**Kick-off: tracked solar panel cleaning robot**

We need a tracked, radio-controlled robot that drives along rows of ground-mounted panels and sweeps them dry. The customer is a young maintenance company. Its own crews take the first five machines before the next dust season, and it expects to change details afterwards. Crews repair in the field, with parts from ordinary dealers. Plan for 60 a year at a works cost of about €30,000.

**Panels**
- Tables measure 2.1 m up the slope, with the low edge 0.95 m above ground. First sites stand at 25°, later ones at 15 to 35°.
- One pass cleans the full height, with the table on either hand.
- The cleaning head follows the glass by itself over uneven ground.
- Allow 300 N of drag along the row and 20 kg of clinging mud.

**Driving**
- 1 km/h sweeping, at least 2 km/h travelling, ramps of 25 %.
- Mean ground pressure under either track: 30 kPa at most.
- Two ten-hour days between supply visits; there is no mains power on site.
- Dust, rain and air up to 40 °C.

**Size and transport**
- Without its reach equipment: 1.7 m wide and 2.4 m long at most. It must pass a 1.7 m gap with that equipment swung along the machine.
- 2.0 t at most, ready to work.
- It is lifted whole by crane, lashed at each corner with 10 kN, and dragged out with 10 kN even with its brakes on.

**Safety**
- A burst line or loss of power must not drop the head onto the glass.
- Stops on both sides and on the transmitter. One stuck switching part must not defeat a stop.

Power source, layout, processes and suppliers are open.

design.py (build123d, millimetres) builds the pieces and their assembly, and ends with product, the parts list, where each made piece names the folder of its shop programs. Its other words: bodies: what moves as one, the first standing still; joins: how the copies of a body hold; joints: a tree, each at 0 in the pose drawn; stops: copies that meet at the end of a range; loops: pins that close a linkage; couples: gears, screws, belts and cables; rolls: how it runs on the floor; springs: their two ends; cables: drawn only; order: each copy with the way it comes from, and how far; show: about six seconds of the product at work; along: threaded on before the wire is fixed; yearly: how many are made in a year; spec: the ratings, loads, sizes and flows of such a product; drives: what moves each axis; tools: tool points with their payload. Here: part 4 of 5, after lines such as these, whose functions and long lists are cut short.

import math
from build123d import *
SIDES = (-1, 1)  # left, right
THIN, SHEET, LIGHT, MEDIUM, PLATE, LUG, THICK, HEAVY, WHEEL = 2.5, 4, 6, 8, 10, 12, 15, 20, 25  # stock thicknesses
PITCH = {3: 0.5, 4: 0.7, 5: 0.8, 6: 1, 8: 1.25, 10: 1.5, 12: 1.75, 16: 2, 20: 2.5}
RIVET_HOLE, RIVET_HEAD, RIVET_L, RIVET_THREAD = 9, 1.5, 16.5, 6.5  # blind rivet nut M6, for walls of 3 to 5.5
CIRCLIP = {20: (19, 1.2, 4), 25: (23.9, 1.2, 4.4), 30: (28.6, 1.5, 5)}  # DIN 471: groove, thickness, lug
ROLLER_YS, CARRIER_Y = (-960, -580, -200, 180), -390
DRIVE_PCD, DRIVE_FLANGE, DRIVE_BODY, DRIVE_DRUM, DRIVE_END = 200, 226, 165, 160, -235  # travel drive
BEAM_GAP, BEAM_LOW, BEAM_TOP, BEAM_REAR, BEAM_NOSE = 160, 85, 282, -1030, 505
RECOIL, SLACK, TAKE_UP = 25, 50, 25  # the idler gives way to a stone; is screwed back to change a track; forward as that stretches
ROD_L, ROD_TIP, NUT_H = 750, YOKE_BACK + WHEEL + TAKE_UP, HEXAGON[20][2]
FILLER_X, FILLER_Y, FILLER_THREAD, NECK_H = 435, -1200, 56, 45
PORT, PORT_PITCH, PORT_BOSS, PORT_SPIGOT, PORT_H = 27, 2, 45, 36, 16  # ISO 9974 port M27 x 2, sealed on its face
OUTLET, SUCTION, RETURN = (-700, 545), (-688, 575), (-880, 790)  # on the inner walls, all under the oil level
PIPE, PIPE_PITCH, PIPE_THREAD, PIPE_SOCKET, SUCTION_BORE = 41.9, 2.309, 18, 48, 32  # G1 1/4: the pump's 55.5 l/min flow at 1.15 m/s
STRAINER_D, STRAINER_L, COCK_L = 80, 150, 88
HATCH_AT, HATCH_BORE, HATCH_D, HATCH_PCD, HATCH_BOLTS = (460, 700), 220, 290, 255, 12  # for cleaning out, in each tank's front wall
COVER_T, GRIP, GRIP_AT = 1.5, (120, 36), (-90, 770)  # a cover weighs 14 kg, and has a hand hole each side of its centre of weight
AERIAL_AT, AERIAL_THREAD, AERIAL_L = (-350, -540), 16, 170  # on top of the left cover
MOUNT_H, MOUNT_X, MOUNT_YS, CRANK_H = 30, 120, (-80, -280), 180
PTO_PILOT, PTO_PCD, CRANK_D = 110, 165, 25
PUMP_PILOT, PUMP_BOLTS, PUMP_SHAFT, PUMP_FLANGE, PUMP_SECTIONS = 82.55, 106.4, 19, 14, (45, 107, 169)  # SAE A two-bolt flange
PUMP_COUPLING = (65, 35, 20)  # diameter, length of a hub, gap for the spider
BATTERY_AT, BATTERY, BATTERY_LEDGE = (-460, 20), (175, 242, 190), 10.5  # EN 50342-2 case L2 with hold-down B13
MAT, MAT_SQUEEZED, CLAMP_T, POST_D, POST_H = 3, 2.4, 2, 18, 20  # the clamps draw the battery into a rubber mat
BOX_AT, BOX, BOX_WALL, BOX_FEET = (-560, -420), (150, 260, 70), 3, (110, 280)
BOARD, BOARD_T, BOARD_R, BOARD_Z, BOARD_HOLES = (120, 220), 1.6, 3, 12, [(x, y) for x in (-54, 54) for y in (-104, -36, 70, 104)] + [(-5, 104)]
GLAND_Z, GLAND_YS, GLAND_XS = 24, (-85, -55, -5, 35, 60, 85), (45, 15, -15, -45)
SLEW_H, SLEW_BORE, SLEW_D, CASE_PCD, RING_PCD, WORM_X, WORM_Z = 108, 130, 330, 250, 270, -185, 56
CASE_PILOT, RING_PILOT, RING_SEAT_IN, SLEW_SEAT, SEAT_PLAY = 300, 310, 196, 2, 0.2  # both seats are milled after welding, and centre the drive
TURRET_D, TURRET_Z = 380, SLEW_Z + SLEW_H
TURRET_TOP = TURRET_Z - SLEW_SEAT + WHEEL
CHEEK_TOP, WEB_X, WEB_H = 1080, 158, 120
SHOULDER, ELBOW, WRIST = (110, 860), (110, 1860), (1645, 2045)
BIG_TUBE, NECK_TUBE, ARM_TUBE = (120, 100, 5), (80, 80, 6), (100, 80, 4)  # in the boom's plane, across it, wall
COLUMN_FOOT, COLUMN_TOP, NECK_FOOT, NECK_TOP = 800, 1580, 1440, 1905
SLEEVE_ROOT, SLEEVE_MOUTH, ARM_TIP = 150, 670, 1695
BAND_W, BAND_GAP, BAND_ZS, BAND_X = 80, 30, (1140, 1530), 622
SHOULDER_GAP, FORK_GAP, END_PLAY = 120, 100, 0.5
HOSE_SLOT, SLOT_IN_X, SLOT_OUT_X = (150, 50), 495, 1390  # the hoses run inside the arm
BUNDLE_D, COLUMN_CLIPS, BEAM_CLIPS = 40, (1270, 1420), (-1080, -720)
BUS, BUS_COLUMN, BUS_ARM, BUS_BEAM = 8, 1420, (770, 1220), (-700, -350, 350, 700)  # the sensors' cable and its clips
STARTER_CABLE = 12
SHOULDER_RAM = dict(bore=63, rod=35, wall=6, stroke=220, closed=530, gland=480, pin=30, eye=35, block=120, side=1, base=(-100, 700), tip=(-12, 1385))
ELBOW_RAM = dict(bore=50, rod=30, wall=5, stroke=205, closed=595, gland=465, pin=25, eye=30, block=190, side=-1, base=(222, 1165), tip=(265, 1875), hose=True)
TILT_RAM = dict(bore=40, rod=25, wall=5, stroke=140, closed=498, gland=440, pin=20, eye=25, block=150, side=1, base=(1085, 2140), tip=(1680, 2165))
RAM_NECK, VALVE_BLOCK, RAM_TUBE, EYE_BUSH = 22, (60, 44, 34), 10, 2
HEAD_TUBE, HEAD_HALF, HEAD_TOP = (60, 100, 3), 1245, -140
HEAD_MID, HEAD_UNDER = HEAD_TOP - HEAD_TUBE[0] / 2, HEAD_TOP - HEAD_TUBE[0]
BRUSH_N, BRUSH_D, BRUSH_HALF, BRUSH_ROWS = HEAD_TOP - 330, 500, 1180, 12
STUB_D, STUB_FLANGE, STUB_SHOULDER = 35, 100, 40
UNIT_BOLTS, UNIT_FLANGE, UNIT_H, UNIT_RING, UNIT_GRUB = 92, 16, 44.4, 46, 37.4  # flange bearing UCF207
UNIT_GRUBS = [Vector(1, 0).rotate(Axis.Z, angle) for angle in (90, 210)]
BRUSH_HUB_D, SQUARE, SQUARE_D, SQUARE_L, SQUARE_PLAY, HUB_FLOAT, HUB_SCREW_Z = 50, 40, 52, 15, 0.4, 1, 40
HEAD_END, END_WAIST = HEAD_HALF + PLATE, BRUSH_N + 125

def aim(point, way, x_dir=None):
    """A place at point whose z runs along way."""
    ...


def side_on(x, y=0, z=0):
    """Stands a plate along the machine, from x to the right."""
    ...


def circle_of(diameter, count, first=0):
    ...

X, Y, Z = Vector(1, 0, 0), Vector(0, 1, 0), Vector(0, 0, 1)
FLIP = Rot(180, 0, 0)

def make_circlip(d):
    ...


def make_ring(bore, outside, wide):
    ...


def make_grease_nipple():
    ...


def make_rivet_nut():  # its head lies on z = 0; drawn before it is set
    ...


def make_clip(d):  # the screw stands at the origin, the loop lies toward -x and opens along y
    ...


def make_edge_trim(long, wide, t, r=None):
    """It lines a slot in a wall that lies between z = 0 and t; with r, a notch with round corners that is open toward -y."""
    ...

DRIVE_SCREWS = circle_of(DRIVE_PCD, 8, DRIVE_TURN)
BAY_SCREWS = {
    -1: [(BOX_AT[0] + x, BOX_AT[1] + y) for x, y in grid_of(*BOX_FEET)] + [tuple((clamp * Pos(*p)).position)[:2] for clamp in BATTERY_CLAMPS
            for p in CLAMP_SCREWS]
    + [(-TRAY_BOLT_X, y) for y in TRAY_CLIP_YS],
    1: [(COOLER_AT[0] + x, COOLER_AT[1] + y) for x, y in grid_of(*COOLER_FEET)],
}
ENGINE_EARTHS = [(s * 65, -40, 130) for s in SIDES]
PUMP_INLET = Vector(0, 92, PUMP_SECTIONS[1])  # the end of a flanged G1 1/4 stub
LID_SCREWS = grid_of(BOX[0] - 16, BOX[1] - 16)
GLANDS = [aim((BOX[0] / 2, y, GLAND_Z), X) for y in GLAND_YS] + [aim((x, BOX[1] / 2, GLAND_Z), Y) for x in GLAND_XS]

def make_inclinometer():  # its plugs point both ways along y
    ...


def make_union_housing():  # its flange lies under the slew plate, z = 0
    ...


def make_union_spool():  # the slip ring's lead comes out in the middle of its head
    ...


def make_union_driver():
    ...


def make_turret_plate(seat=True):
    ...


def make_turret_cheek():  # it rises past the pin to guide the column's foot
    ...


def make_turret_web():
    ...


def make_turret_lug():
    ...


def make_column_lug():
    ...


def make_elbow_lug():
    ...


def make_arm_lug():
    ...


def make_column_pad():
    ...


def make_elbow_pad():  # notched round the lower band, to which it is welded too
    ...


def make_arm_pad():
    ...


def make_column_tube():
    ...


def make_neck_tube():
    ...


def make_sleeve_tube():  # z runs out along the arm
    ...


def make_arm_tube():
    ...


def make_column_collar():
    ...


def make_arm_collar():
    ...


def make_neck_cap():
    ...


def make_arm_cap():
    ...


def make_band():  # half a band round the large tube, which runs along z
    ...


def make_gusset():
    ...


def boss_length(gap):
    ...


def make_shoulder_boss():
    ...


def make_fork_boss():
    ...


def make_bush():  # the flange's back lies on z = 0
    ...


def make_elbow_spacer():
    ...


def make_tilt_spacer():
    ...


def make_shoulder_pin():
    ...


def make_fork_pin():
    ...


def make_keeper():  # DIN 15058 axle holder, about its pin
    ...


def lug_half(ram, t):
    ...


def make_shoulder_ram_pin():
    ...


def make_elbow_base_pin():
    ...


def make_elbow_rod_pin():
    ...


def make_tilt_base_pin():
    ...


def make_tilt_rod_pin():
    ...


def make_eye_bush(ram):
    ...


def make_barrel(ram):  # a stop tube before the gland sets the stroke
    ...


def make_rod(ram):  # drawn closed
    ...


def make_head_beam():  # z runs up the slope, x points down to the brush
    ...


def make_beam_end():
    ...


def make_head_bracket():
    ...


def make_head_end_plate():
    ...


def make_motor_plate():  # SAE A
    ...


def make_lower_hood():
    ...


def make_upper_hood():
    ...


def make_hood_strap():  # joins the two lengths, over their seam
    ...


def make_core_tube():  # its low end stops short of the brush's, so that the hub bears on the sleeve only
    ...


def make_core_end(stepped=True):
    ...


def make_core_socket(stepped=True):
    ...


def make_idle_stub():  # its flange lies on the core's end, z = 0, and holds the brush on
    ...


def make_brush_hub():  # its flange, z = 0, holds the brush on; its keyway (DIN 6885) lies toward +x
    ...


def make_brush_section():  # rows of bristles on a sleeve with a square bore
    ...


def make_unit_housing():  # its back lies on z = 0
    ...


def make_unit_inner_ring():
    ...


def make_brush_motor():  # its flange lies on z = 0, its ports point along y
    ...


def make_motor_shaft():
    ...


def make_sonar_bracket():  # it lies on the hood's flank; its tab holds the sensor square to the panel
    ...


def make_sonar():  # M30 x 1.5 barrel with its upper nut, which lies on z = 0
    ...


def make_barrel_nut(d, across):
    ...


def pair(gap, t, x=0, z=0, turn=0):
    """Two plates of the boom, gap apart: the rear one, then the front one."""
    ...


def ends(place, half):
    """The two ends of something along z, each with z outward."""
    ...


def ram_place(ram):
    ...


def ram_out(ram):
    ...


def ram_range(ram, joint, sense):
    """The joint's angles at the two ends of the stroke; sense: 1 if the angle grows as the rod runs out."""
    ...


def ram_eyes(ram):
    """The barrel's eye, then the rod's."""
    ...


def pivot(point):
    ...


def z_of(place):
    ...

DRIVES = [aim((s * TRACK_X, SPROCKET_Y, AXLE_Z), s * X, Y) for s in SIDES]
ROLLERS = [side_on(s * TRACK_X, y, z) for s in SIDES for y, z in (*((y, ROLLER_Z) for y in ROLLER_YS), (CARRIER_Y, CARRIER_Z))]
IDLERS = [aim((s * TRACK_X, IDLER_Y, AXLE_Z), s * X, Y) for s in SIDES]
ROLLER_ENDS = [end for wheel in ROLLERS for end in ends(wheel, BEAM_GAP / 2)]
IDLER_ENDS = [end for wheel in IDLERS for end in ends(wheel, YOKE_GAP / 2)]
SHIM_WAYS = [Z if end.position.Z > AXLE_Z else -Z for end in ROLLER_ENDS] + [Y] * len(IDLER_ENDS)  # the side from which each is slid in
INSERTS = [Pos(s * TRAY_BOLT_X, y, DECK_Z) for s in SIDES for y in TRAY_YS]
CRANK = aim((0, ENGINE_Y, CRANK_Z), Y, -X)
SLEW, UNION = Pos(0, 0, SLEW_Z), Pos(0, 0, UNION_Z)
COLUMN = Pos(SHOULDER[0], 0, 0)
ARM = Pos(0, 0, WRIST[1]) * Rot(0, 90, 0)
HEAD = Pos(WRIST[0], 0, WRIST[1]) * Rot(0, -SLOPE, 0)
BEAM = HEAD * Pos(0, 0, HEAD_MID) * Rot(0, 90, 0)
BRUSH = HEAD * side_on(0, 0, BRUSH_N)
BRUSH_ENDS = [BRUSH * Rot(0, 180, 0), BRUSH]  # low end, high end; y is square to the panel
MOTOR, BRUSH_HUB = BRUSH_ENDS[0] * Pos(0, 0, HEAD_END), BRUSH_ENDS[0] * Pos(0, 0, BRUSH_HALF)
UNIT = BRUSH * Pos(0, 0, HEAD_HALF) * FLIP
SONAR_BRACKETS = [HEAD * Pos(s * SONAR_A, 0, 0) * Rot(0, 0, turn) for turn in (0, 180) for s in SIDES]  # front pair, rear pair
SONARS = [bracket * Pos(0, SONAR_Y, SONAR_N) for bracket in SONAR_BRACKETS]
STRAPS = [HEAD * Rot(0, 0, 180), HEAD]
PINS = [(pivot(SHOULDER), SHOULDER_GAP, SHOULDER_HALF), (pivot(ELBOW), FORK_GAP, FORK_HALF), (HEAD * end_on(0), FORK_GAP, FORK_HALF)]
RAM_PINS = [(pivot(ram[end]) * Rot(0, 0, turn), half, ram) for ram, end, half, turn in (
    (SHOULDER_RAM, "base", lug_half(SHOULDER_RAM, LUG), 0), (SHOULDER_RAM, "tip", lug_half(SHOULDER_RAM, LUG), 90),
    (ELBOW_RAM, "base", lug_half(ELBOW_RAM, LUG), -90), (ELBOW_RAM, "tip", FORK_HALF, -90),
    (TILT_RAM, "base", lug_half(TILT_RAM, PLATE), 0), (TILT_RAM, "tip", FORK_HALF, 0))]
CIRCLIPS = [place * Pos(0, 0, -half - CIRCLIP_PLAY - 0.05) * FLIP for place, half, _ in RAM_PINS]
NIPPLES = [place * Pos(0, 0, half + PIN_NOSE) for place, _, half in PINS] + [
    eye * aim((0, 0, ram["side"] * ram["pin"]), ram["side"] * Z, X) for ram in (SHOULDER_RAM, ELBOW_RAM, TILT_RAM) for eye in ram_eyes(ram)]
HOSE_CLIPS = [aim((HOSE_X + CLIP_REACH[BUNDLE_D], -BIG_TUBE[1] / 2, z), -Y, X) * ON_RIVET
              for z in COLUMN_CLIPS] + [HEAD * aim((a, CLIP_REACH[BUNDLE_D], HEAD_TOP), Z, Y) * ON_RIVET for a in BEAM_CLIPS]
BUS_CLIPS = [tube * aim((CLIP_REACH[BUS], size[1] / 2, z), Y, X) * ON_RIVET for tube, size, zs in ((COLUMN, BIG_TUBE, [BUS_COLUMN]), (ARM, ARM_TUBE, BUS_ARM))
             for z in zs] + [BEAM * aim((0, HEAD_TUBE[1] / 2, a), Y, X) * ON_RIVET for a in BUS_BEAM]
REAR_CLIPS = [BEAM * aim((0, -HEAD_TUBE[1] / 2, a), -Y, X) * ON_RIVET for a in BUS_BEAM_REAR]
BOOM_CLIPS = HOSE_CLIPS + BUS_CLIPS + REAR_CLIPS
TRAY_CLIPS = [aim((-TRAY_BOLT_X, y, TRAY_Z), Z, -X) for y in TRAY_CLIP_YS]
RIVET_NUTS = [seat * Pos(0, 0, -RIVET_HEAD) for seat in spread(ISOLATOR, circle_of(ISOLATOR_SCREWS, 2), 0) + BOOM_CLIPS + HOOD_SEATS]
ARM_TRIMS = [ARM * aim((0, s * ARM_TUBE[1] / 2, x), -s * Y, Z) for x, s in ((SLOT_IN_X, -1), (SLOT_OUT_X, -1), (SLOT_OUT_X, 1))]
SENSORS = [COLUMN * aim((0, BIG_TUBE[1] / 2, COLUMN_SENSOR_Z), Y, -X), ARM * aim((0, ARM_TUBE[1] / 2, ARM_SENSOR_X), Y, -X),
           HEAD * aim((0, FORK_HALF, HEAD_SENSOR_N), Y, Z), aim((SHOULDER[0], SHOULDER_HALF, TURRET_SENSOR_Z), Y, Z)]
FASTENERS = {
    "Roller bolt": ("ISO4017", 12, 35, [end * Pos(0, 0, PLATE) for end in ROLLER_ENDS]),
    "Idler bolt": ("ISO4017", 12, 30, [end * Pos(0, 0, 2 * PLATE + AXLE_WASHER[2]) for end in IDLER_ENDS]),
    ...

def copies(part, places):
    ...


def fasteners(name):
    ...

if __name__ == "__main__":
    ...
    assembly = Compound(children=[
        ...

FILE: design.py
        UNION * make_union_housing(),  # Union housing-1
        make_union_spool(),  # Union spool-1
        *fasteners("Union screw"),  # Union screw
        Pos(0, 0, TURRET_TOP) * make_union_driver(),  # Union driver-1
        *fasteners("Driver screw"),  # Driver screw
        Pos(0, 0, TURRET_Z - SLEW_SEAT) * make_turret_plate(),  # Turret plate-1
        *fasteners("Turret screw"),  # Turret screw
        *copies(make_turret_cheek(), pair(SHOULDER_GAP, LUG)),  # Turret cheek
        side_on(WEB_X, 0, TURRET_TOP + WEB_H / 2) * make_turret_web(),  # Turret web-1
        *copies(make_turret_lug(), pair(2 * lug_half(SHOULDER_RAM, 0), LUG, *SHOULDER_RAM["base"])),  # Turret lug
        # column
        COLUMN * make_column_tube(),  # Column tube-1
        COLUMN * Pos(0, 0, COLUMN_TOP) * make_column_collar(),  # Column collar-1
        COLUMN * make_neck_tube(),  # Neck tube-1
        COLUMN * Pos(0, 0, NECK_TOP) * make_neck_cap(),  # Neck cap-1
        *copies(make_band(), [place * Rot(0, 0, turn) for place in (*(COLUMN * Pos(0, 0, z) for z in BAND_ZS), ARM * Pos(0, 0, BAND_X)) for turn in (180, 0)]),  # Band
        COLUMN * aim((-BIG_TUBE[0] / 2, 0, SHOULDER_RAM["tip"][1]), -X, Y) * make_column_pad(),  # Column pad-1
        COLUMN * aim((BIG_TUBE[0] / 2, 0, ELBOW_RAM["base"][1]), X, Y) * make_elbow_pad(),  # Elbow pad-1
        *copies(make_column_lug(), pair(2 * lug_half(SHOULDER_RAM, 0), LUG, *SHOULDER_RAM["tip"], 90)),  # Column lug
        *copies(make_elbow_lug(), pair(2 * lug_half(ELBOW_RAM, 0), LUG, *ELBOW_RAM["base"], -90)),  # Elbow lug
        pivot(SHOULDER) * make_shoulder_boss(),  # Shoulder boss-1
        *copies(make_fork_boss(), [pivot(ELBOW), pivot(WRIST)]),  # Fork boss
        # arm
        ARM * make_sleeve_tube(),  # Sleeve tube-1
        ARM * make_arm_tube(),  # Arm tube-1
        *copies(make_arm_collar(), [ARM * Pos(0, 0, x) for x in (SLEEVE_ROOT - PLATE, SLEEVE_MOUTH)]),  # Arm collar
        *copies(make_arm_cap(), [ARM * Pos(0, 0, x) for x in (SLEEVE_ROOT - PLATE - SHEET, ARM_TIP)]),  # Arm cap
        *copies(make_gusset(), pair(FORK_GAP, PLATE)),  # Gusset
        *copies(make_elbow_spacer(), [end * FLIP for end in ends(pivot(ELBOW_RAM["tip"]), FORK_GAP / 2)]),  # Elbow spacer
        aim((TILT_RAM["base"][0], 0, WRIST[1] + ARM_TUBE[0] / 2), Z, Y) * make_arm_pad(),  # Arm pad-1
        *copies(make_arm_lug(), pair(2 * lug_half(TILT_RAM, 0), PLATE, *TILT_RAM["base"])),  # Arm lug
        # pins and cylinders
        *copies(make_bush(), [end for place, gap, _ in PINS for end in ends(place, boss_length(gap) / 2)]),  # Bush
        PINS[0][0] * make_shoulder_pin(),  # Shoulder pin-1
        *copies(make_fork_pin(), [place for place, _, _ in PINS[1:]]),  # Fork pin
        *copies(make_keeper(), [place * Pos(0, 0, -half - LIGHT) for place, _, half in PINS]),  # Keeper
        *fasteners("Keeper bolt"),  # Keeper bolt
        *copies(make_grease_nipple(), NIPPLES),  # Grease nipple
        ram_place(SHOULDER_RAM) * make_barrel(SHOULDER_RAM),  # Shoulder cylinder barrel-1
        ram_place(SHOULDER_RAM) * Pos(ram_out(SHOULDER_RAM), 0, 0) * make_rod(SHOULDER_RAM),  # Shoulder cylinder rod-1
        *copies(make_eye_bush(SHOULDER_RAM), ram_eyes(SHOULDER_RAM)),  # Shoulder cylinder bush
        ram_place(ELBOW_RAM) * make_barrel(ELBOW_RAM),  # Elbow cylinder barrel-1
        ram_place(ELBOW_RAM) * Pos(ram_out(ELBOW_RAM), 0, 0) * make_rod(ELBOW_RAM),  # Elbow cylinder rod-1
        *copies(make_eye_bush(ELBOW_RAM), ram_eyes(ELBOW_RAM)),  # Elbow cylinder bush
        ram_place(TILT_RAM) * make_barrel(TILT_RAM),  # Tilt cylinder barrel-1
        ram_place(TILT_RAM) * Pos(ram_out(TILT_RAM), 0, 0) * make_rod(TILT_RAM),  # Tilt cylinder rod-1
        *copies(make_eye_bush(TILT_RAM), ram_eyes(TILT_RAM)),  # Tilt cylinder bush
        *copies(make_shoulder_ram_pin(), [place for place, _, _ in RAM_PINS[:2]]),  # Shoulder ram pin
        RAM_PINS[2][0] * make_elbow_base_pin(),  # Elbow base pin-1
        RAM_PINS[3][0] * make_elbow_rod_pin(),  # Elbow rod pin-1
        RAM_PINS[4][0] * make_tilt_base_pin(),  # Tilt base pin-1
        RAM_PINS[5][0] * make_tilt_rod_pin(),  # Tilt rod pin-1
        *fasteners("Pin screw"),  # Pin screw
        *copies(make_circlip(30), CIRCLIPS[:2]),  # Circlip 30
        *copies(make_circlip(25), CIRCLIPS[2:4]),  # Circlip 25
        *copies(make_circlip(20), CIRCLIPS[4:]),  # Circlip 20
        ARM * aim((0, -BIG_TUBE[1] / 2, SLOT_IN_X), Y, Z) * make_edge_trim(*HOSE_SLOT, BIG_TUBE[2]),  # Sleeve trim-1
        *copies(make_edge_trim(*HOSE_SLOT, ARM_TUBE[2]), ARM_TRIMS),  # Arm trim
        *copies(make_rivet_nut(), RIVET_NUTS),  # Rivet nut
        *copies(make_clip(BUNDLE_D), HOSE_CLIPS),  # Hose clip
        *copies(make_clip(BUS), BUS_CLIPS + REAR_CLIPS),  # Sensor cable clip
        *fasteners("Clip screw"),  # Clip screw
        *copies(make_inclinometer(), SENSORS),  # Inclinometer
        *fasteners("Sensor screw"),  # Sensor screw
        # brush head
        BEAM * make_head_beam(),  # Head beam-1
        *copies(make_beam_end(), [end * Pos(0, HEAD_MID - BRUSH_N, HEAD_HALF - THICK) for end in BRUSH_ENDS]),  # Beam end
        *copies(make_head_bracket(), [HEAD * place for place in pair(FORK_GAP, PLATE)]),  # Head bracket
        *copies(make_tilt_spacer(), [end * FLIP for end in ends(pivot(TILT_RAM["tip"]), FORK_GAP / 2)]),  # Tilt spacer
        HEAD * side_on(-HEAD_END) * make_motor_plate(),  # Motor plate-1
        HEAD * side_on(HEAD_HALF) * make_head_end_plate(),  # Head end plate-1
        *fasteners("End plate bolt"),  # End plate bolt
        HEAD * make_lower_hood(),  # Lower hood-1
        HEAD * make_upper_hood(),  # Upper hood-1
        *fasteners("Hood screw"),  # Hood screw
        *copies(make_hood_strap(), STRAPS),  # Hood strap
        *fasteners("Strap screw"),  # Strap screw
        *fasteners("Strap nut"),  # Strap nut
        UNIT * make_unit_housing(),  # Flange unit housing-1
        UNIT * Pos(0, 0, 9) * make_ring(UNIT_RING + 0.1, 72, 20),  # Flange unit outer ring-1
        UNIT * make_unit_inner_ring(),  # Flange unit inner ring-1
        *fasteners("Unit grub"),  # Unit grub
        *fasteners("Unit bolt"),  # Unit bolt
        *fasteners("Unit nut"),  # Unit nut
        BRUSH * make_core_tube(),  # Core tube-1
        BRUSH_ENDS[0] * Pos(0, 0, BRUSH_HALF - HUB_FLOAT) * FLIP * make_core_socket(),  # Core socket-1
        BRUSH * Pos(0, 0, BRUSH_HALF) * FLIP * make_core_end(),  # Core end-1
        *copies(make_brush_section(), BRUSH_ENDS),  # Brush section
        BRUSH * Pos(0, 0, BRUSH_HALF) * make_idle_stub(),  # Idle stub-1
        *fasteners("Stub screw"),  # Stub screw
        BRUSH_HUB * make_brush_hub(),  # Brush hub-1
        *fasteners("Hub screw"),  # Hub screw
        MOTOR * make_brush_motor(),  # Brush motor case-1
        MOTOR * make_motor_shaft(),  # Brush motor shaft-1
        *fasteners("Motor screw"),  # Motor screw
        *fasteners("Motor nut"),  # Motor nut
        *copies(make_sonar_bracket(), SONAR_BRACKETS),  # Sonar bracket
        *fasteners("Sonar screw"),  # Sonar screw
        *fasteners("Sonar screw nut"),  # Sonar screw nut
        *copies(make_sonar(), SONARS),  # Ultrasonic sensor
        *copies(make_barrel_nut(30, 36), [sonar * Pos(0, 0, -THIN) * FLIP for sonar in SONARS]),  # Sonar nut
    ])


# ---------------------------------------------------------------- the product
RED, BLACK, BLUE, WHITE, ZINC = "#d2201c paint", "#1c1c1e paint", "#1d3f7a paint", "#eeeae2 paint", "zinc steel"
S235, S355, C45, CRMO = "mild steel S235", "structural steel S355", "steel C45", "alloy steel 42CrMo4"


def made(material, finish, *names):
    return {name: {"folder": name.lower().replace(" ", "_"), "material": material, "finish": finish} for name in names}


def bought(what, material, finish, grams, threads=(), **more):
    return {"bought": what, "material": material, "finish": finish, "grams": grams, **({"threads": list(threads)} if threads else {}), **more}


def thread(d, starts, way, length, male=False, pitch=None):
    return [{"male": male, "d": d, "pitch": pitch or PITCH[d], "from": list(Vector(p)), "to": list(Vector(p) + way * length)} for p in starts]


def hub_thread(bore):
    d, long, _ = PUMP_COUPLING
    return thread(6, [(0, bore / 2, long / 2)], Y, (d - bore) / 2)


def ram_pieces(name, ram, finish, grams):
    what = (f"hydraulic cylinder {ram['bore']}/{ram['rod']} x {ram['stroke']} with end cushions, hose block "
            f"and counterbalance valve flanged onto its {'base' if ram.get('hose') else 'gland'} port, "
            f"bushed eyes for {ram['pin']} mm pins, 180 bar")
    nipple = lambda x: thread(8, [(x, 0, ram["side"] * ram["pin"])], -ram["side"] * Z, ram["pin"] / 2 - EYE_BUSH, pitch=1)
    return {f"{name} cylinder barrel": bought(what, "steel", finish, grams[0], nipple(0)),
            f"{name} cylinder rod": bought(what, "steel, hard chromed", "chrome", grams[1], nipple(ram["closed"])),
            f"{name} cylinder bush": bought(what, "bronze", "bronze", grams[2])}


ORIGIN = [(0, 0, 0)]
PORT_THREAD = thread(PORT, ORIGIN, -Z, PORT_H, True, PORT_PITCH)
PIPE_STEM = thread(PIPE, ORIGIN, -Z, PIPE_THREAD, True, PIPE_PITCH)
TRAVEL_DRIVE = "hydraulic travel motor with planetary gearbox, 500 cm3 a turn, spring-applied brake and overrun valve, 160 bar"
DIESEL = ("air-cooled V-twin diesel engine 870 cm3, 14 kW, governed at 3000 rpm, with 12 V starter, 40 A alternator, stop solenoid, "
          "oil pressure and head temperature switches, air cleaner and silencer")
GEAR_PUMP = "triple gear pump 6.5 + 6.5 + 5.5 cm3, SAE A flange, common inlet G1 1/4, 160 bar"
SLEW_DRIVE = "enclosed worm slew drive 9 inch, 62:1, self-locking, with 50 cm3 orbital motor and position switch"
ROTARY_UNION = "hydraulic rotary union, 8 ways of 20 l/min, 250 bar, with a slip ring of 4 ways and an absolute CAN encoder, 12 V 1 W"
BRUSH_MOTOR = "orbital hydraulic motor 80 cm3, SAE A flange, shaft 25 on needle bearings for 2 kN across it, 140 bar"
IDLER_BEARING = "double-row angular contact ball bearing 3205-2RS, 25 x 52 x 20.6"
FLANGE_UNIT = "sealed self-aligning four-bolt flange bearing, bore 35, bolt square 92"
MOUNT = "rubber buffer mount 50 x 30 M10, two studs 28 mm"
PIECES = {
    **made(S355, BLACK, "Frame cheek", "Cross tube", "Rear bearer", "Bearer", "Outrigger", "Bearer cap", "Bearer insert", "Floor", "Tub end", "Tow eye",
           "Lifting eye", "Slew plate", "Inner beam plate", "Outer beam plate", "Drive doubler", "Beam lid", "Nose lid", "Guide channel", "Beam bridge",
           "Spring abutment", "Yoke arm", "Yoke shoe", "Yoke back", "Turret plate", "Turret cheek", "Turret web", "Turret lug",
           "Core tube", "Core end", "Core socket"),
    **made("wear steel 450 HB", BLACK, "Sprocket", "Idler disc"),
    **made(C45, BLACK, "Roller", "Idler hub"),
    **made(C45, ZINC, "Roller axle", "Idler spacer", "Brush hub", "Idle stub"),
    **made(C45, "blackened steel", "Seal sleeve"),
    **made("stainless steel 304", "stainless steel", "Axle shim", "Idler shim"),
    **made("spring steel", BLACK, "Recoil spring"),
    **made(S235, ZINC, "Guard post", "Guard bar", "Spring seat", "Battery clamp", "Keeper", "Union driver"),
    **made(S235, WHITE, "Sonar bracket"),
    **made(S235, RED, "Left tray", "Right tray", "Fuel tank shell", "Oil tank shell", "Tank rear", "Tank baffle", "Tank front", "Gauge pad", "Tank boss",
           "Suction pad", "Hatch ring", "Hatch lid", "Left cover", "Right cover", "Cover end", "Cover tab"),
    **made("rubber", "black NBR rubber", "Hatch gasket"),
    **made(S355, RED, "Column tube", "Column collar", "Neck tube", "Neck cap", "Band", "Column lug", "Elbow lug", "Shoulder boss", "Fork boss", "Sleeve tube",
           "Arm tube", "Arm collar", "Arm cap", "Gusset", "Elbow spacer", "Arm lug", "Column pad", "Elbow pad", "Arm pad",
           "Head beam", "Beam end", "Head bracket", "Tilt spacer", "Head end plate", "Motor plate"),
    **made(CRMO, ZINC, "Idler axle", "Shoulder pin", "Fork pin", "Shoulder ram pin", "Elbow base pin", "Elbow rod pin", "Tilt base pin", "Tilt rod pin"),
    **made("phosphor bronze", "bronze", "Bush"),
    **made("aluminium 6061-T6", "aluminium", "Bell housing"),
    **made("aluminium 5052-H32", WHITE, "Lower hood", "Upper hood"),
    **made("aluminium 5052-H32", "#4a4c48 paint", "Hood strap"),
    **made("FR4", "green plastic", "Control board"),
    **{name: {"bought": f"{standard} M{d}" + (f"x{length}" if length else "")} for name, (standard, d, length, _) in FASTENERS.items()},
    "Track": bought("rubber track 300 x 109 x 41 with steel cords and iron cores", "rubber", "#2e2c29 rubber", 110000),
    "Travel drive case": bought(TRAVEL_DRIVE, "cast iron", BLACK, 21000, thread(12, [(*p, -BEAM_GAP / 2) for p in DRIVE_SCREWS], Z, 22)),
    "Travel drive hub": bought(TRAVEL_DRIVE, "cast iron", BLACK, 13000, thread(12, [(*p, -WHEEL / 2) for p in circle_of(DRIVE_PCD, 8)], -Z, 22)),
    "Bearing inner ring": {"bought": "BEARING 6205"},
    "Bearing outer ring": {"bought": "BEARING 6205"},
    "Idler bearing inner ring": bought(IDLER_BEARING, "bearing steel 100Cr6", "bright steel", 60),
    "Idler bearing outer ring": bought(IDLER_BEARING, "bearing steel 100Cr6 with rubber seals", "bright steel", 120),
    "Idler washer": bought("heavy washer DIN 6340, 13 x 35 x 5, hardened", "steel", ZINC, 32),
    "Shaft seal": bought("rotary shaft seal 35 x 52 x 7, type AS, nbr", "rubber", "black rubber", 18),
    "Tension rod": {"bought": f"ROD M20x{ROD_L}"},
    "Level gauge": bought("oil level gauge, bolts 76 apart", "aluminium", "#f2d8cf plastic", 90),
    "Gauge bolt": bought("hollow bolt M10 x 30 with two sealing rings, for a level gauge", "steel", ZINC, 26, thread(10, [(0, 0, -12)], -Z, 18, True)),
    "Clinch nut": {"bought": "CLINCH M6"},
    "Rivet nut": bought("blind rivet nut M6, flat head, sheet 3-5.5, steel", "zinc steel", ZINC, 4.7, thread(6, [(0, 0, -RIVET_L)], Z, RIVET_THREAD)),
    **{name: bought(f"push-on edge trim for {t:g} mm, cut to length", "rubber, EPDM", "black rubber", grams)
       for name, t, grams in (("Cheek trim", PLATE, 26), ("Cover trim", COVER_T, 21), ("Grip trim", COVER_T, 13),
                              ("Sleeve trim", BIG_TUBE[2], 20), ("Arm trim", ARM_TUBE[2], 19))},
    "Filler neck": bought("weld-on filler neck M56 x 2", "mild steel", RED, 170, thread(FILLER_THREAD, [(0, 0, NECK_H)], -Z, 20, True, 2)),
    "Fuel cap": bought("vented fuel cap M56 x 2", "PA6", "#7a1512 plastic", 70, thread(FILLER_THREAD, ORIGIN, -Z, 16, pitch=2)),
    "Breather cap": bought("breather cap M56 x 2, 10 micron", "PA6", "black plastic", 80, thread(FILLER_THREAD, ORIGIN, -Z, 16, pitch=2)),
    "Drain plug": bought("screw plug M27 x 2 with seal", "steel", ZINC, 130, PORT_THREAD),
    "Fuel cock": bought("fuel cock M27 x 2 with leak-off return, tails 8", "brass", "brass", 260, PORT_THREAD),
    "Suction socket": bought("weld-in pipe socket G1 1/4, EN 10241", "mild steel", RED, 165,
                             thread(PIPE, [(0, 0, -PIPE_SOCKET / 2)], Z, PIPE_SOCKET, pitch=PIPE_PITCH)),
    "Suction strainer": bought("in-tank suction strainer G1 1/4, 90 l/min, 125 micron", "stainless steel", "stainless steel", 450, PIPE_STEM),
    "Suction cock": bought("full-bore ball valve G1 1/4 with lockable lever, male at both ends", "brass", "nickel", 1100,
                           PIPE_STEM + thread(PIPE, [(0, 0, COCK_L)], -Z, PIPE_THREAD, True, PIPE_PITCH)),
    "Suction elbow": bought("90 degree hose fitting with swivel nut G1 1/4 and O-ring seat, crimped on a wire-helix suction hose 38 x 48 for bends of R125",
                            "steel", ZINC, 850, thread(PIPE, ORIGIN, -Z, PIPE_THREAD, pitch=PIPE_PITCH)),
    "Return filter": bought("spin-on return filter 60 l/min, 25 micron, with check valve, outlet M27 x 2", "aluminium", "#232b38 paint", 1300, PORT_THREAD),
    "Engine block": bought(DIESEL, "aluminium", BLACK, 51500,
                           thread(10, [(x, 0, z) for x, z in circle_of(PTO_PCD, 4, 45)], -Y, 24) + thread(10,
                                   [(s * MOUNT_X, y, -CRANK_H) for s in SIDES for y in MOUNT_YS], Z, 32) + thread(8, ENGINE_EARTHS, -Z, 18)),
    "Rocker cover": bought(DIESEL, "aluminium", BLACK, 400),
    "Air cleaner": bought(DIESEL, "steel", "#9a9aa0 paint", 1400),
    "Silencer": bought(DIESEL, "stainless steel", "#c9bcae paint", 3000),
    "Crankshaft": bought(DIESEL, "steel", "steel", 1400),
    "Mount plate": bought(MOUNT, "zinc steel", ZINC, 55, thread(10, ORIGIN, -Z, 28, True)),
    "Mount rubber": bought(MOUNT, "rubber, 55 shore a", "black", 55, flexible=True),
    "Engine hub": bought("jaw coupling hub size 28, bore 25", "steel", "steel", 800, hub_thread(CRANK_D)),
    "Pump spider": bought("jaw coupling spider size 28, 95 N m", "TPU", "red plastic", 40),
    "Pump hub": bought("jaw coupling hub size 28, bore 19", "steel", "steel", 860, hub_thread(PUMP_SHAFT)),
    "Pump body": bought(GEAR_PUMP, "aluminium", "aluminium", 6000, thread(PIPE, [PUMP_INLET], -Y, PIPE_THREAD, True, PIPE_PITCH)),
    "Pump shaft": bought(GEAR_PUMP, "steel", "steel", 550),
    "Boom valve bank": bought("valve bank, 5 proportional D03 valves 12 V 18 W, each on its own two-way pressure compensator, load sensing "
                              "by shuttle valves, with a bypass compensator that unloads the pump, relief valve 160 bar, brush section limited to 120 bar",
                              "cast iron", "#3a3d42 paint", 27500),
    "Track valve bank": bought("valve bank, 2 proportional D03 valves 12 V 18 W, each with a bypass compensator that unloads its pump, relief valves 160 bar",
                               "cast iron", "#3a3d42 paint", 10500),
    "Oil cooler": bought("oil cooler 60 l/min, 5.6 kW at 40 K, with guarded fan 12 V 48 W, shroud and oil temperature sensor", "aluminium", BLACK, 8000),
    "Battery": bought("lead-acid starter battery 12 V 60 Ah, case L2, hold-down B13", "PP", "black plastic", 15000),
    "Battery mat": bought(f"rubber mat {BATTERY[1]} x {BATTERY[0]} x {MAT}", "rubber, EPDM 40 shore a", "black rubber", 145),
    "Fused terminal": bought("battery terminal clamp with 200 A fuse and boot", "brass", "red rubber", 160),
    "Earth terminal": bought("battery terminal clamp with boot", "brass", "black rubber", 90),
    "Earth lug": bought("crimp cable lug 35 mm2, eye M8, tinned", "copper", "tin", 16),
    "Stud boot": bought("push-on terminal boot for a 35 mm2 cable", "rubber, EPDM", "black rubber", 3),
    "Control box": bought("die-cast enclosure 260 x 150 x 70, IP66", "aluminium", "grey paint", 1100,
                          thread(4, [(*p, BOX[2]) for p in LID_SCREWS], -Z, 14) + thread(3, [(*p, BOARD_Z) for p in BOARD_HOLES], -Z, 9) + [t for g in GLANDS
                                  for t in thread(16, [g.position], -Plane(g).z_dir, BOX_WALL, pitch=1.5)]),
    "Control box lid": bought("enclosure lid 260 x 150 with gasket", "aluminium", "grey paint", 420),
    "Cable gland": bought("cable gland M16 x 1.5, for 5 to 10 mm", "PA6", "black plastic", 9, thread(16, ORIGIN, -Z, 8, True, 1.5)),
    "Radio receiver": bought("remote control receiver 433 MHz, 12 V 2 W, CAN, with two stop contacts and an aerial socket", "PA6", "yellow plastic", 350),
    "Aerial": bought("whip aerial 433 MHz, stud M16 x 1.5, with a plug for its lead", "brass", "black rubber", 60,
                     thread(AERIAL_THREAD, [(0, 0, -0.5)], -Z, 13, True, 1.5)),
    "Aerial nut": bought("panel nut M16 x 1.5", "brass", "nickel", 9, thread(AERIAL_THREAD, ORIGIN, Z, 5, pitch=1.5)),
    "Stop button": bought("emergency stop button 22 mm, 40 mm head, twist release, 2 NC, 10 A, with a plug for its lead", "PA6", "red plastic", 56,
                          thread(22, [(0, 0, -0.5)], -Z, 13, True, 1.5)),
    "Stop button nut": bought("panel nut M22 x 1.5", "PA6", "grey plastic", 4, thread(22, ORIGIN, Z, 5, pitch=1.5)),
    "Battery isolator": bought("battery isolator switch 12 V 250 A with T-handle and auxiliary contact", "PA6-GF30", "#b8b0ac plastic", 240),
    "Slew drive case": bought(SLEW_DRIVE, "ductile iron", BLACK, 38000, thread(16, [(*p, 0) for p in circle_of(CASE_PCD, 8, 22.5)], Z, 30)),
    "Slew drive ring": bought(SLEW_DRIVE, "steel", BLACK, 16000, thread(16, [(*p, SLEW_H) for p in circle_of(RING_PCD, 8)], -Z, 29)),
    "Union housing": bought(ROTARY_UNION, "ductile iron", BLACK, 13700),
    "Union spool": bought(ROTARY_UNION, "steel", "steel", 13000),
    "Grease nipple": bought("straight cone-head lubricating nipple M8 x 1", "zinc steel", ZINC, 4.4, thread(8, ORIGIN, -Z, 5.5, True, 1)),
    **ram_pieces("Shoulder", SHOULDER_RAM, RED, (8800, 4600, 55)),
    **ram_pieces("Elbow", ELBOW_RAM, BLUE, (5900, 3260, 40)),
    **ram_pieces("Tilt", TILT_RAM, BLUE, (4500, 2040, 27)),
    **{f"Circlip {d}": bought(f"shaft circlip DIN 471 {d} x {t}, groove {groove} x {t + 0.1:g}", "spring steel", "blackened spring steel", d / 12,
                              flexible=True) for d, (groove, t, _) in CIRCLIP.items()},
    "Hose clip": bought("rubber-lined hose bundle clip, bore 40, one M6 eye", "zinc steel", "black rubber", 28),
    **{name: bought(f"rubber-lined cable clip, bore {d}, one M6 eye", "zinc steel", "black rubber", grams)
       for name, d, grams in (("Sensor cable clip", BUS, 10), ("Starter cable clip", STARTER_CABLE, 12))},
    "Inclinometer": bought("inclinometer, CAN, 12 V 0.5 W, IP67, M12 plugs", "aluminium", BLACK, 110),
    "Flange unit housing": bought(FLANGE_UNIT, "cast iron", "green paint", 1020),
    "Flange unit outer ring": bought(FLANGE_UNIT, "bearing steel 100Cr6 with rubber seals", "bright steel", 264),
    "Flange unit inner ring": bought(FLANGE_UNIT, "bearing steel 100Cr6", "bright steel", 216,
                                     [t for way in UNIT_GRUBS for t in thread(8, [way * STUB_D / 2 + UNIT_GRUB * Z], way, (UNIT_RING - STUB_D) / 2)]),
    "Brush section": bought("roller brush 500 x 1180, PA612 bristles on a sleeve with a 60 square bore", "PA6", "#d9a50b plastic", 12000),
    "Brush motor case": bought(BRUSH_MOTOR, "cast iron", "#35577f paint", 5100),
    "Brush motor shaft": bought(BRUSH_MOTOR, "steel", "steel", 650),
    "Ultrasonic sensor": bought("ultrasonic distance sensor M30 x 1.5, 0.2 to 2 m, CAN, 12 V 1 W, M12 plug", "brass", "nickel", 160,
                                thread(30, ORIGIN, -Z, 39, True, 1.5)),
    "Sonar nut": bought("panel nut M30 x 1.5", "brass", "nickel", 18, thread(30, ORIGIN, Z, 5, pitch=1.5)),
}


def named(piece, *numbers):
    return [f"{piece}-{n}" for n in numbers]


def run(piece, count, first=1):
    return named(piece, *range(first, first + count))


def share(piece, k, count):
    """The k-th lot of count copies, from 0."""
    return run(piece, count, k * count + 1)


def every(fastener):
    return run(fastener, len(FASTENERS[fastener][3]))


def one(*pieces):
    return [f"{piece}-1" for piece in pieces]


def joined(how, hub, *lots):
    return [[hub, copy, how] for lot in lots for copy in lot]


SIDE_NAMES = ("left", "right")
WHEEL_NAMES = [f"{side} {wheel}" for side in SIDE_NAMES for wheel in (*(f"roller {k + 1}" for k in range(len(ROLLER_YS))), "top roller")]
WHEEL_NAMES += [f"{side} idler" for side in SIDE_NAMES]
WHEEL_SHELLS, WHEEL_CORES = run("Roller", len(ROLLERS)) + run("Idler hub", 2), run("Roller axle", len(ROLLERS)) + run("Idler spacer", 2)
TANK_SHELLS, TRAYS, COVERS = one("Fuel tank shell", "Oil tank shell"), one("Left tray", "Right tray"), one("Left cover", "Right cover")
RAMS = {"Shoulder": (SHOULDER_RAM, "turret", "column"), "Elbow": (ELBOW_RAM, "column", "arm"), "Tilt": (TILT_RAM, "arm", "head")}
PUMP_JAWS = one("Engine hub", "Pump spider", "Pump hub")
RINGS = {ring: run(f"Bearing {ring} ring", len(ROLLER_ENDS)) + run(f"Idler bearing {ring} ring", len(IDLER_ENDS)) for ring in ("inner", "outer")}

RIVETED = {"Rear bearer-1": run("Rivet nut", 2), "Column tube-1": named("Rivet nut", 3, 4, 7), "Arm tube-1": named("Rivet nut", 8, 9),
           "Head beam-1": named("Rivet nut", 5, 6, *range(10, len(RIVET_NUTS) + 1))}
CLINCHED = [run("Clinch nut", len(BAY_SCREWS[-1])), run("Clinch nut", len(BAY_SCREWS[1]), len(BAY_SCREWS[-1]) + 1)]

BODIES = {"frame": []}
for k, wheel in enumerate(WHEEL_NAMES):
    BODIES[wheel] = [WHEEL_SHELLS[k], *RINGS["outer"][2 * k:2 * k + 2], *share("Shaft seal", k, 2)]
for k, side in enumerate(SIDE_NAMES):
    idler = len(ROLLERS) + k
    BODIES[f"{side} sprocket"] = [*share("Travel drive hub", k, 1), *share("Sprocket", k, 1), *share("Sprocket screw", k, 8)]
    BODIES[f"{side} idler"] += [*share("Idler disc", k, 1), *share("Idler screw", k, 6)]
    BODIES[f"{side} yoke"] = [f"Idler axle-{k + 1}", *share("Idler bearing inner ring", k, 2), *share("Seal sleeve", idler, 2), *share("Idler shim", k, 2),
                              *share("Idler spacer", k, 1), *share("Idler washer", k, 2),
                              *share("Idler bolt", k, 2), *share("Yoke arm", k, 2), *share("Yoke shoe", k, 2), *share("Shoe bolt", k, 2), *share("Yoke back", k, 1),
                              *share("Tension rod", k, 1), *share("Spring seat", k, 1), *share("Tension nut", k, 5), *share("Stop nut", k, 1)]

BODIES |= {
    "crank": one("Crankshaft", "Pump shaft") + PUMP_JAWS + run("Set screw", 2),
    "turret": [*one("Slew drive ring", "Turret plate", "Turret web", "Shoulder pin", "Keeper", "Grease nipple", "Shoulder ram pin", "Circlip 30", "Pin screw",
                    "Union spool", "Union driver"), "Inclinometer-4", *every("Turret screw"), *every("Driver screw"), *run("Turret cheek", 2),
               *run("Turret lug", 2), *run("Keeper bolt", 2), *run("Sensor screw", 2, 7)],
    "column": [*one("Column tube", "Column collar", "Neck tube", "Neck cap", "Shoulder boss", "Fork boss", "Elbow base pin", "Circlip 25", "Inclinometer",
                    "Column pad", "Elbow pad"), "Shoulder ram pin-2", "Circlip 30-2", *run("Pin screw", 2, 2), *run("Band", 4), *run("Column lug", 2),
               *run("Elbow lug", 2), *run("Bush", 4), *run("Hose clip", 2), "Sensor cable clip-1", *named("Clip screw", 1, 2, 5), *RIVETED["Column tube-1"],
               *run("Sensor screw", 2)],
    "arm": [*one("Sleeve tube", "Arm tube", "Arm pad", "Fork pin", "Elbow rod pin", "Tilt base pin", "Circlip 20"), "Fork boss-2", "Keeper-2", "Grease nipple-2",
            "Circlip 25-2", "Inclinometer-2", *run("Arm collar", 2), *run("Arm cap", 2), *run("Band", 2, 5), *run("Gusset", 2), *run("Elbow spacer", 2),
            *run("Arm lug", 2), *run("Bush", 2, 5), *run("Keeper bolt", 2, 3), *run("Sensor screw", 2, 3), "Sleeve trim-1", *run("Arm trim", 3),
            *run("Pin screw", 2, 4), *run("Sensor cable clip", 2, 2), *run("Clip screw", 2, 6), *RIVETED["Arm tube-1"]],
    "head": [*one("Head beam", "Lower hood", "Upper hood", "Motor plate", "Head end plate", "Brush motor case", "Tilt rod pin", "Flange unit housing",
                  "Flange unit outer ring"), "Fork pin-2", "Keeper-3", "Grease nipple-3", "Circlip 20-2", "Inclinometer-3", "Pin screw-6",
             *(copy for piece in ("Beam end", "Head bracket", "Tilt spacer", "Hood strap") for copy in run(piece, 2)),
             *(copy for piece in ("Sonar bracket", "Ultrasonic sensor", "Sonar nut") for copy in run(piece, len(SONARS))),
             *(copy for piece in ("End plate bolt", "Hood screw", "Strap screw", "Strap nut", "Unit bolt", "Unit nut", "Motor screw", "Motor nut",
                                  "Sonar screw", "Sonar screw nut") for copy in every(piece)),
             *run("Keeper bolt", 2, 5), *run("Sensor screw", 2, 5), *run("Hose clip", 2, 3), *run("Sensor cable clip", 6, 4),
             *named("Clip screw", 3, 4, *range(8, len(BOOM_CLIPS) + 1)), *RIVETED["Head beam-1"]],
    "brush": [*one("Core tube", "Core end", "Core socket", "Idle stub", "Brush hub", "Hub screw", "Brush motor shaft", "Flange unit inner ring"),
              *run("Brush section", 2), *every("Stub screw"), *every("Unit grub")],
    **{f"{name.lower()} {part}": [f"{name} cylinder {part}-1", f"{name} cylinder bush-{n}", f"Grease nipple-{len(PINS) + 2 * k + n}"]
       for k, name in enumerate(RAMS) for n, part in enumerate(("barrel", "rod"), 1)},
}

# All welds are MAG fillets; those on the tanks run all round and are leak tested.
JOINS = []
for k in (0, 1):
    cheek, inner, outer, shell = f"Frame cheek-{k + 1}", f"Inner beam plate-{k + 1}", f"Outer beam plate-{k + 1}", TANK_SHELLS[k]
    walls = [f"Tank {wall}-{k + 1}" for wall in ("rear", "baffle", "front")]
    JOINS += joined("weld", cheek, run("Cross tube", 2), run("Bearer", 2), run("Tub end", 2), one("Rear bearer", "Floor", "Slew plate"),
                    share("Outrigger", k, 1), share("Lifting eye", k, 2))
    for bearer, cap, insert in zip(["Rear bearer-1", f"Outrigger-{k + 1}", *run("Bearer", 2)], share("Bearer cap", k, 4), share("Bearer insert", k, 4)):
        JOINS += joined("weld", bearer, [cap, insert])
    JOINS += joined("weld", f"Drive doubler-{k + 1}", [inner, "Cross tube-1"]) + joined("press", TRAYS[k], CLINCHED[k])
    JOINS += [[cheek, f"Cheek trim-{k + 1}", "snap"], [COVERS[k], f"Cover trim-{k + 1}", "press"], *joined("snap", COVERS[k], share("Grip trim", k, 2))]
    ties, channels = [f"{piece}-{k + 1}" for piece in ("Beam lid", "Nose lid", "Spring abutment", "Beam bridge")], share("Guide channel", k, 2)
    JOINS += joined("weld", inner, run("Cross tube", 2), ties, channels[:1]) + joined("weld", outer, ties, channels[1:])
    JOINS += joined("weld", "Cross tube-2", channels[:1], ties[-1:]) + joined("weld", ties[-1], channels[1:], share("Nose lid", k, 1))
    JOINS += joined("weld", f"Yoke back-{k + 1}", share("Yoke arm", k, 2))
    JOINS += joined("weld", shell, walls, share("Tank boss", k, 1), share("Filler neck", k, 1)) + [[walls[2], f"Hatch ring-{k + 1}", "weld"]]
    JOINS += joined("weld", TRAYS[k], [shell, walls[0], walls[2], f"Tank boss-{k + 3}"], share("Cover tab", k, 4))
    JOINS += [[walls[0], f"Gauge pad-{k + 1}", "weld"], [COVERS[k], f"Cover end-{k + 1}", "weld"], *joined("weld", f"Guard post-{k + 1}", run("Guard bar", 2))]
    JOINS += [[f"Gusset-{k + 1}", f"Elbow spacer-{k + 1}", "weld"], [f"Head bracket-{k + 1}", f"Tilt spacer-{k + 1}", "weld"]]
for k, shell in enumerate(WHEEL_SHELLS):
    JOINS += joined("press", shell, RINGS["outer"][2 * k:2 * k + 2], share("Shaft seal", k, 2))
for k, boss in enumerate(("Shoulder boss-1", *run("Fork boss", 2))):
    JOINS += joined("press", boss, share("Bush", k, 2))
for tube, nuts in RIVETED.items():
    JOINS += joined("crimp", tube, nuts)  # each folds to a collar behind the wall
JOINS += [
    *joined("weld", "Tub end-1", one("Tow eye", "Floor")),
    *joined("weld", "Slew plate-1", run("Bearer", 2)),
    *joined("weld", "Turret plate-1", run("Turret cheek", 2), run("Turret lug", 2), one("Turret web")),
    *joined("weld", "Turret web-1", run("Turret cheek", 2)),
    *joined("weld", "Column tube-1", one("Column collar", "Shoulder boss", "Column pad", "Elbow pad"), run("Band", 4)),
    *joined("weld", "Column pad-1", run("Column lug", 2)),
    *joined("weld", "Elbow pad-1", run("Elbow lug", 2), run("Band", 2)),
    *joined("weld", "Neck tube-1", one("Column collar", "Neck cap", "Fork boss")),
    *joined("weld", "Sleeve tube-1", run("Arm collar", 2), run("Band", 2, 5), run("Gusset", 2)),
    *joined("weld", "Arm tube-1", run("Arm collar", 2), run("Arm cap", 2), ["Arm pad-1", "Fork boss-2"]),
    *joined("weld", "Arm pad-1", run("Arm lug", 2)),
    *joined("weld", "Head beam-1", run("Beam end", 2), run("Head bracket", 2)),
    *joined("weld", "Core tube-1", one("Core end", "Core socket")),
    ["Oil tank shell-1", "Suction socket-1", "weld"],
    *joined("weld", "Suction pad-1", one("Oil tank shell", "Suction socket", "Right tray")),
    ["Sleeve tube-1", "Sleeve trim-1", "snap"],
    *joined("snap", "Arm tube-1", run("Arm trim", 3)),
    *joined("press", "Battery isolator-1", run("Stud boot", 2)),
    *joined("clamp", "Battery-1", one("Fused terminal", "Earth terminal")),
]


def hinge(name, on, place, axis, limits=None, moves=None, **more):
    return {"name": name, "type": "hinge", "on": on, "moves": moves or name, "at": list(place.position), "axis": list(axis),
            **({"range": limits} if limits else {}), **more}


# Positive shoulder, elbow and tilt lower what they carry toward the panels.
# Each of them ends where its piston does. The slew has no end: oil and signals pass through the rotary union.
# From the four inclinometers and the slew encoder the controller knows where the head is; it closes any valve that would bring
# the head within 50 of a housing, the engine, the column or the ground. As drawn the head is close in, its motor 60 over the right cover.
# To follow a lower or steeper table the controller runs the shoulder out as well: from 175 further out the motor passes the cover's side.
RANGES = {"shoulder": ram_range(SHOULDER_RAM, SHOULDER, 1), "elbow": ram_range(ELBOW_RAM, ELBOW, -1), "tilt": ram_range(TILT_RAM, WRIST, 1)}
JOINTS = [
    *(hinge(f"{side} track", "frame", drive, -X, moves=f"{side} sprocket") for side, drive in zip(SIDE_NAMES, DRIVES)),
    *(hinge(name, "frame", roller, -X) for name, roller in zip(WHEEL_NAMES, ROLLERS)),
    *({"name": f"{side} recoil", "type": "slide", "on": "frame", "moves": f"{side} yoke", "at": list(idler.position), "axis": [0, -1, 0], "range": [0, RECOIL]}
      for side, idler in zip(SIDE_NAMES, IDLERS)),
    *(hinge(f"{side} idler", f"{side} yoke", idler, -X) for side, idler in zip(SIDE_NAMES, IDLERS)),
    hinge("crank", "frame", CRANK, Y),
    hinge("slew", "frame", Pos(0, 0, TURRET_Z), Z, [-180, 180], "turret"),
    hinge("shoulder", "turret", pivot(SHOULDER), Y, RANGES["shoulder"], "column"),
    hinge("elbow", "column", pivot(ELBOW), Y, RANGES["elbow"], "arm"),
    hinge("tilt", "arm", pivot(WRIST), Y, RANGES["tilt"], "head"),
    hinge("brush", "head", BRUSH, z_of(BRUSH)),
]
for name, (ram, parent, _) in RAMS.items():
    JOINTS += [hinge(f"{name.lower()} barrel", parent, pivot(ram["base"]), Y),
               {"name": f"{name.lower()} rod", "type": "slide", "on": f"{name.lower()} barrel", "moves": f"{name.lower()} rod",
                "at": list(pivot(ram["tip"]).position), "axis": list(Plane(ram_place(ram)).x_dir),
                "range": [-ram_out(ram), ram["stroke"] - ram_out(ram)]}]


# ---------------------------------------------------------------- order of assembly
def put(names, way=None, travel=300):
    return {"put": [names] if isinstance(names, str) else names, **({"from": list(way), "travel": travel} if way else {})}


def apart(names, way, travel=300):
    """One after the other."""
    return [put(name, way, travel) for name in names]


def both(names, way, travel=300):
    """The first of a pair from against way, the second from way."""
    return [put(names[0], -way, travel), put(names[1], way, travel)]


def fit(fastener, names=None):
    """Each screw or nut along its own axis; those that point the same way go in one step."""
    _, d, length, places = FASTENERS[fastener]
    lots = {}
    for name in names or every(fastener):
        lots.setdefault(tuple(round(v, 6) for v in z_of(places[int(name.rpartition("-")[2]) - 1])), []).append(name)
    return [put(lot, Vector(way), (length or 3 * d) + 5) for way, lot in lots.items()]


def rivets(tube):
    """Its rivet nuts; those of one wall go in one step."""
    walls = {}
    for name in RIVETED[tube]:
        walls.setdefault(tuple(round(v, 6) for v in z_of(RIVET_NUTS[int(name.rpartition("-")[2]) - 1])), []).append(name)
    return [put(lot, Vector(way), RIVET_L + 5) for way, lot in walls.items()]


def group(name, *steps):
    return {"group": name, "steps": list(steps)}


def wheel_steps(k):
    place = (ROLLERS + IDLERS)[k]
    steps = [put(WHEEL_SHELLS[k]), put(WHEEL_CORES[k], z_of(place), 170)]
    for n, end in ((2 * k + 1, z_of(place)), (2 * k + 2, -z_of(place))):
        steps += [put([RINGS["inner"][n - 1], RINGS["outer"][n - 1]], end, 45), put(f"Shaft seal-{n}", end, 20), put(f"Seal sleeve-{n}", end, 20)]
    return steps


def shim_step(k):
    return put(share("Axle shim", k, 2), SHIM_WAYS[2 * k], 80)


def pin_steps(k, pin):
    return [put(pin, -Y, 180), put(f"Keeper-{k + 1}", Plane(PINS[k][0]).y_dir, 30), *fit("Keeper bolt", share("Keeper bolt", k, 2)),
            put(f"Grease nipple-{k + 1}", -Y, 15)]


def ram_steps(name, way, pins, circlips):
    k = list(RAMS).index(name)
    nipples = [put(f"Grease nipple-{n + 1}", z_of(NIPPLES[n]), 15) for n in (len(PINS) + 2 * k, len(PINS) + 2 * k + 1)]
    return [group(f"{name.lower()} cylinder", put(one(f"{name} cylinder barrel", f"{name} cylinder rod") + run(f"{name} cylinder bush", 2)), *nipples),
            put(f"@{name.lower()} cylinder", way, 300), *apart(pins, -Y, 150), *apart(share("Pin screw", k, 2), -Y, 60), *apart(circlips, Y, 20)]


UP_SLOPE, OFF_PANEL = z_of(BRUSH), z_of(HEAD)
TRAY_CLIP_SCREWS = run("Bay screw", len(BAY_SCREWS[-1]))[-len(TRAY_CLIPS):]
# Each weldment is finished and painted before anything is screwed to it.
ORDER = [
    put("Floor-1"), *both(run("Frame cheek", 2), X), *apart(run("Cross tube", 2), X, 800), *both(run("Tub end", 2), Y), put("Tow eye-1", -Y),
    *both([share("Lifting eye", k, 2) for k in (0, 1)], X), put("Slew plate-1", Z),
    *apart(["Rear bearer-1", *run("Bearer", 2)], Z), *both(run("Outrigger", 2), X), *both([share("Bearer cap", k, 4) for k in (0, 1)], X),
    put(run("Bearer insert", len(INSERTS)), Z, 70),
]
for k, s in enumerate(SIDES):
    ORDER += [put(f"Drive doubler-{k + 1}", -Y), put(f"Inner beam plate-{k + 1}", s * X), put([f"Beam lid-{k + 1}", f"Nose lid-{k + 1}"], s * X),
              put(f"Spring abutment-{k + 1}", s * X), put(f"Outer beam plate-{k + 1}", s * X), put(f"Beam bridge-{k + 1}", Z),
              put(share("Guide channel", k, 2), Y)]
for k, s in enumerate(SIDES):
    side, nuts, n = SIDE_NAMES[k], share("Tension nut", k, 5), k + 1
    ORDER += [
        group(f"{side} idler", *wheel_steps(len(ROLLERS) + k), put(f"Idler disc-{n}", s * X, 120), *fit("Idler screw", share("Idler screw", k, 6))),
        group(f"{side} spring", put(f"Tension rod-{n}"), *apart(nuts[2::-1], Y, 180), put(f"Spring seat-{n}", -Y, 620), put(f"Stop nut-{n}", -Y, 210),
              put(f"Recoil spring-{n}", -Y, 610), put(f"Spring seat-{n + 2}", -Y, 160)),
        group(f"{side} yoke", put(f"Yoke back-{n}"), *both(share("Yoke arm", k, 2), -s * X, 50), put(f"@{side} spring", -Y, 60),
              put(f"@{side} idler", Y), put(share("Idler shim", k, 2), Y, 80), put(f"Idler axle-{n}", s * X, 180),
              *both(share("Yoke shoe", k, 2), -s * X, 50), *fit("Shoe bolt", share("Shoe bolt", k, 2)),
              *both(share("Idler washer", k, 2), -s * X, 20), *fit("Idler bolt", share("Idler bolt", k, 2))),
        put(f"@{side} yoke", Y, 1030), *({"put": [nut], "path": [[0, -110, 0], [0, 0, -300]]} for nut in nuts[3:]),
    ]
    for wheel in range(5 * k, 5 * k + 5):
        ORDER += [group(WHEEL_NAMES[wheel], *wheel_steps(wheel)), put(f"@{WHEEL_NAMES[wheel]}", Z if "top" in WHEEL_NAMES[wheel] else -Z, 120),
                  shim_step(wheel), *fit("Roller bolt", share("Roller bolt", wheel, 2))]
    ORDER += [put([f"Travel drive case-{n}", f"Travel drive hub-{n}"], s * X), {"put": share("Drive screw", k, 8), "path": [[-s * 190, 0, 0], [0, -400, 0]]},
              put(f"Sprocket-{n}", s * X, 150), *fit("Sprocket screw", share("Sprocket screw", k, 8)),
              {"put": [f"Track-{n}"], "in_place": "wound"}]  # an endless band, levered on from the side with the idler screwed back
ORDER += [
    group("guard", put("Guard post-1"), put(run("Guard bar", 2), X, 50), put("Guard post-2", X, 50)), put("@guard", Z), *fit("Guard bolt"),
    *both(run("Cheek trim", 2), X, 30), *rivets("Rear bearer-1"), put("Battery isolator-1", -Y),
    {"put": every("Isolator screw"), "path": [[0, -26, 0], [0, 0, -60]]},  # behind the handle, which is turned upright to drive them
    put(run("Stud boot", 2), Z, 20), put("Starter cable clip-3", X, 30), {"put": every("Cheek clip screw"), "path": [[40, 0, 0], [0, 0, 200]]},
    put("Earth lug-3", -X, 30), *fit("Earth bolt", ["Earth bolt-3"]),
    put(one("Boom valve bank", "Track valve bank"), Z, 400), *fit("Bank screw"),
    group("pump", put(one("Pump body", "Pump shaft")), put("Pump hub-1", -Y, 60), *fit("Set screw", ["Set screw-2"])),
    group("power unit", put(one("Engine block", "Air cleaner", "Silencer", "Crankshaft") + run("Rocker cover", 2)),
          *(put([*share("Mount plate", k, 2), f"Mount rubber-{k + 1}"], -Z, 40) for k in range(4)),
          put("Engine hub-1", Y, 60), *fit("Set screw", ["Set screw-1"]), put("Pump spider-1", Y, 30), put("Bell housing-1", Y, 120), *fit("Bell screw"),
          put("@pump", Y, 80), *fit("Pump screw"), put(run("Earth lug", 2), Z, 30), *fit("Earth bolt", run("Earth bolt", 2))),
    put("@power unit", Z, 500), *fit("Mount nut"), put("Radio receiver-1", Z), *fit("Radio screw"), put(one("Slew drive case", "Slew drive ring"), Z),
    *fit("Slew bolt"), put(one("Union housing", "Union spool"), -Z, 530), *fit("Union screw"),
]
for k, s in enumerate(SIDES):
    side, n = SIDE_NAMES[k], k + 1
    ORDER += [
        group(f"{side} tank rear", put(f"Tank rear-{n}"), put(f"Gauge pad-{n}", Y, 30)),
        group(f"{side} tank front", put(f"Tank front-{n}"), put(f"Hatch ring-{n}", Y, 30)),
        group(f"{side} tray", put(TRAYS[k]), put(f"Tank boss-{n + 2}", -Z, 30), put(CLINCHED[k], -Z, 60)),
        group(f"{side} tank", put(TANK_SHELLS[k]), put(f"Tank boss-{n}", -s * X, 30), *(apart(one("Suction pad", "Suction socket"), -X, 50) if s > 0 else []),
              put(f"Filler neck-{n}", Z, 30), put(f"Tank baffle-{n}", -Z, 450), put(f"@{side} tank rear", -Y, 30), put(f"@{side} tank front", Y, 30),
              put(f"@{side} tray", -Z, 80), put(share("Cover tab", k, 4), Z, 50), put(f"Level gauge-{n}", -Y, 30),
              *fit("Gauge bolt", share("Gauge bolt", k, 2)), put(f"Drain plug-{n}", -Z, 20),
              *([put(run("Starter cable clip", 2), Z, 500), *fit("Bay screw", TRAY_CLIP_SCREWS)] if s < 0 else
                [{"put": ["Suction strainer-1"], "path": [[25, 0, 0], [50, 0, HATCH_AT[1] - SUCTION[1]], [0, 250, 0]]}]),  # through the hatch
              put(f"Hatch gasket-{n}", Y, 30), put(f"Hatch lid-{n}", Y, 30), *fit("Hatch bolt", share("Hatch bolt", k, HATCH_BOLTS))),
        put(f"@{side} tank", Z, 700), *fit("Tray bolt", share("Tray bolt", k, 4)), *fit("Skirt bolt", share("Skirt bolt", k, 4)),
    ]
ORDER += [
    put("Fuel cock-1", X, 20), put("Suction cock-1", -X, 22), put("Return filter-1", -X, 20), put(one("Fuel cap", "Breather cap"), Z, 30),
    {"put": ["Suction elbow-1"], "path": [[-22, 0, 0], [0, 80, 0], [0, 0, 400]]},  # under the cock's lever
    put("Suction elbow-2", Z, 22),
    put("Battery mat-1", Z), put(one("Oil cooler", "Battery", "Control box"), Z, 450), put(run("Battery clamp", 4), Z),
    *fit("Bay screw", [name for name in every("Bay screw") if name not in TRAY_CLIP_SCREWS]),
    put(one("Fused terminal", "Earth terminal"), Z, 30),
    put(run("Cable gland", len(GLAND_YS)), X, 20), put(run("Cable gland", len(GLAND_XS), len(GLAND_YS) + 1), Y, 20),
    {"put": ["Control board-1"], "from": [0, 0, 1], "travel": 80}, *fit("Board screw"), put("Control box lid-1", Z, 50), *fit("Lid screw"),
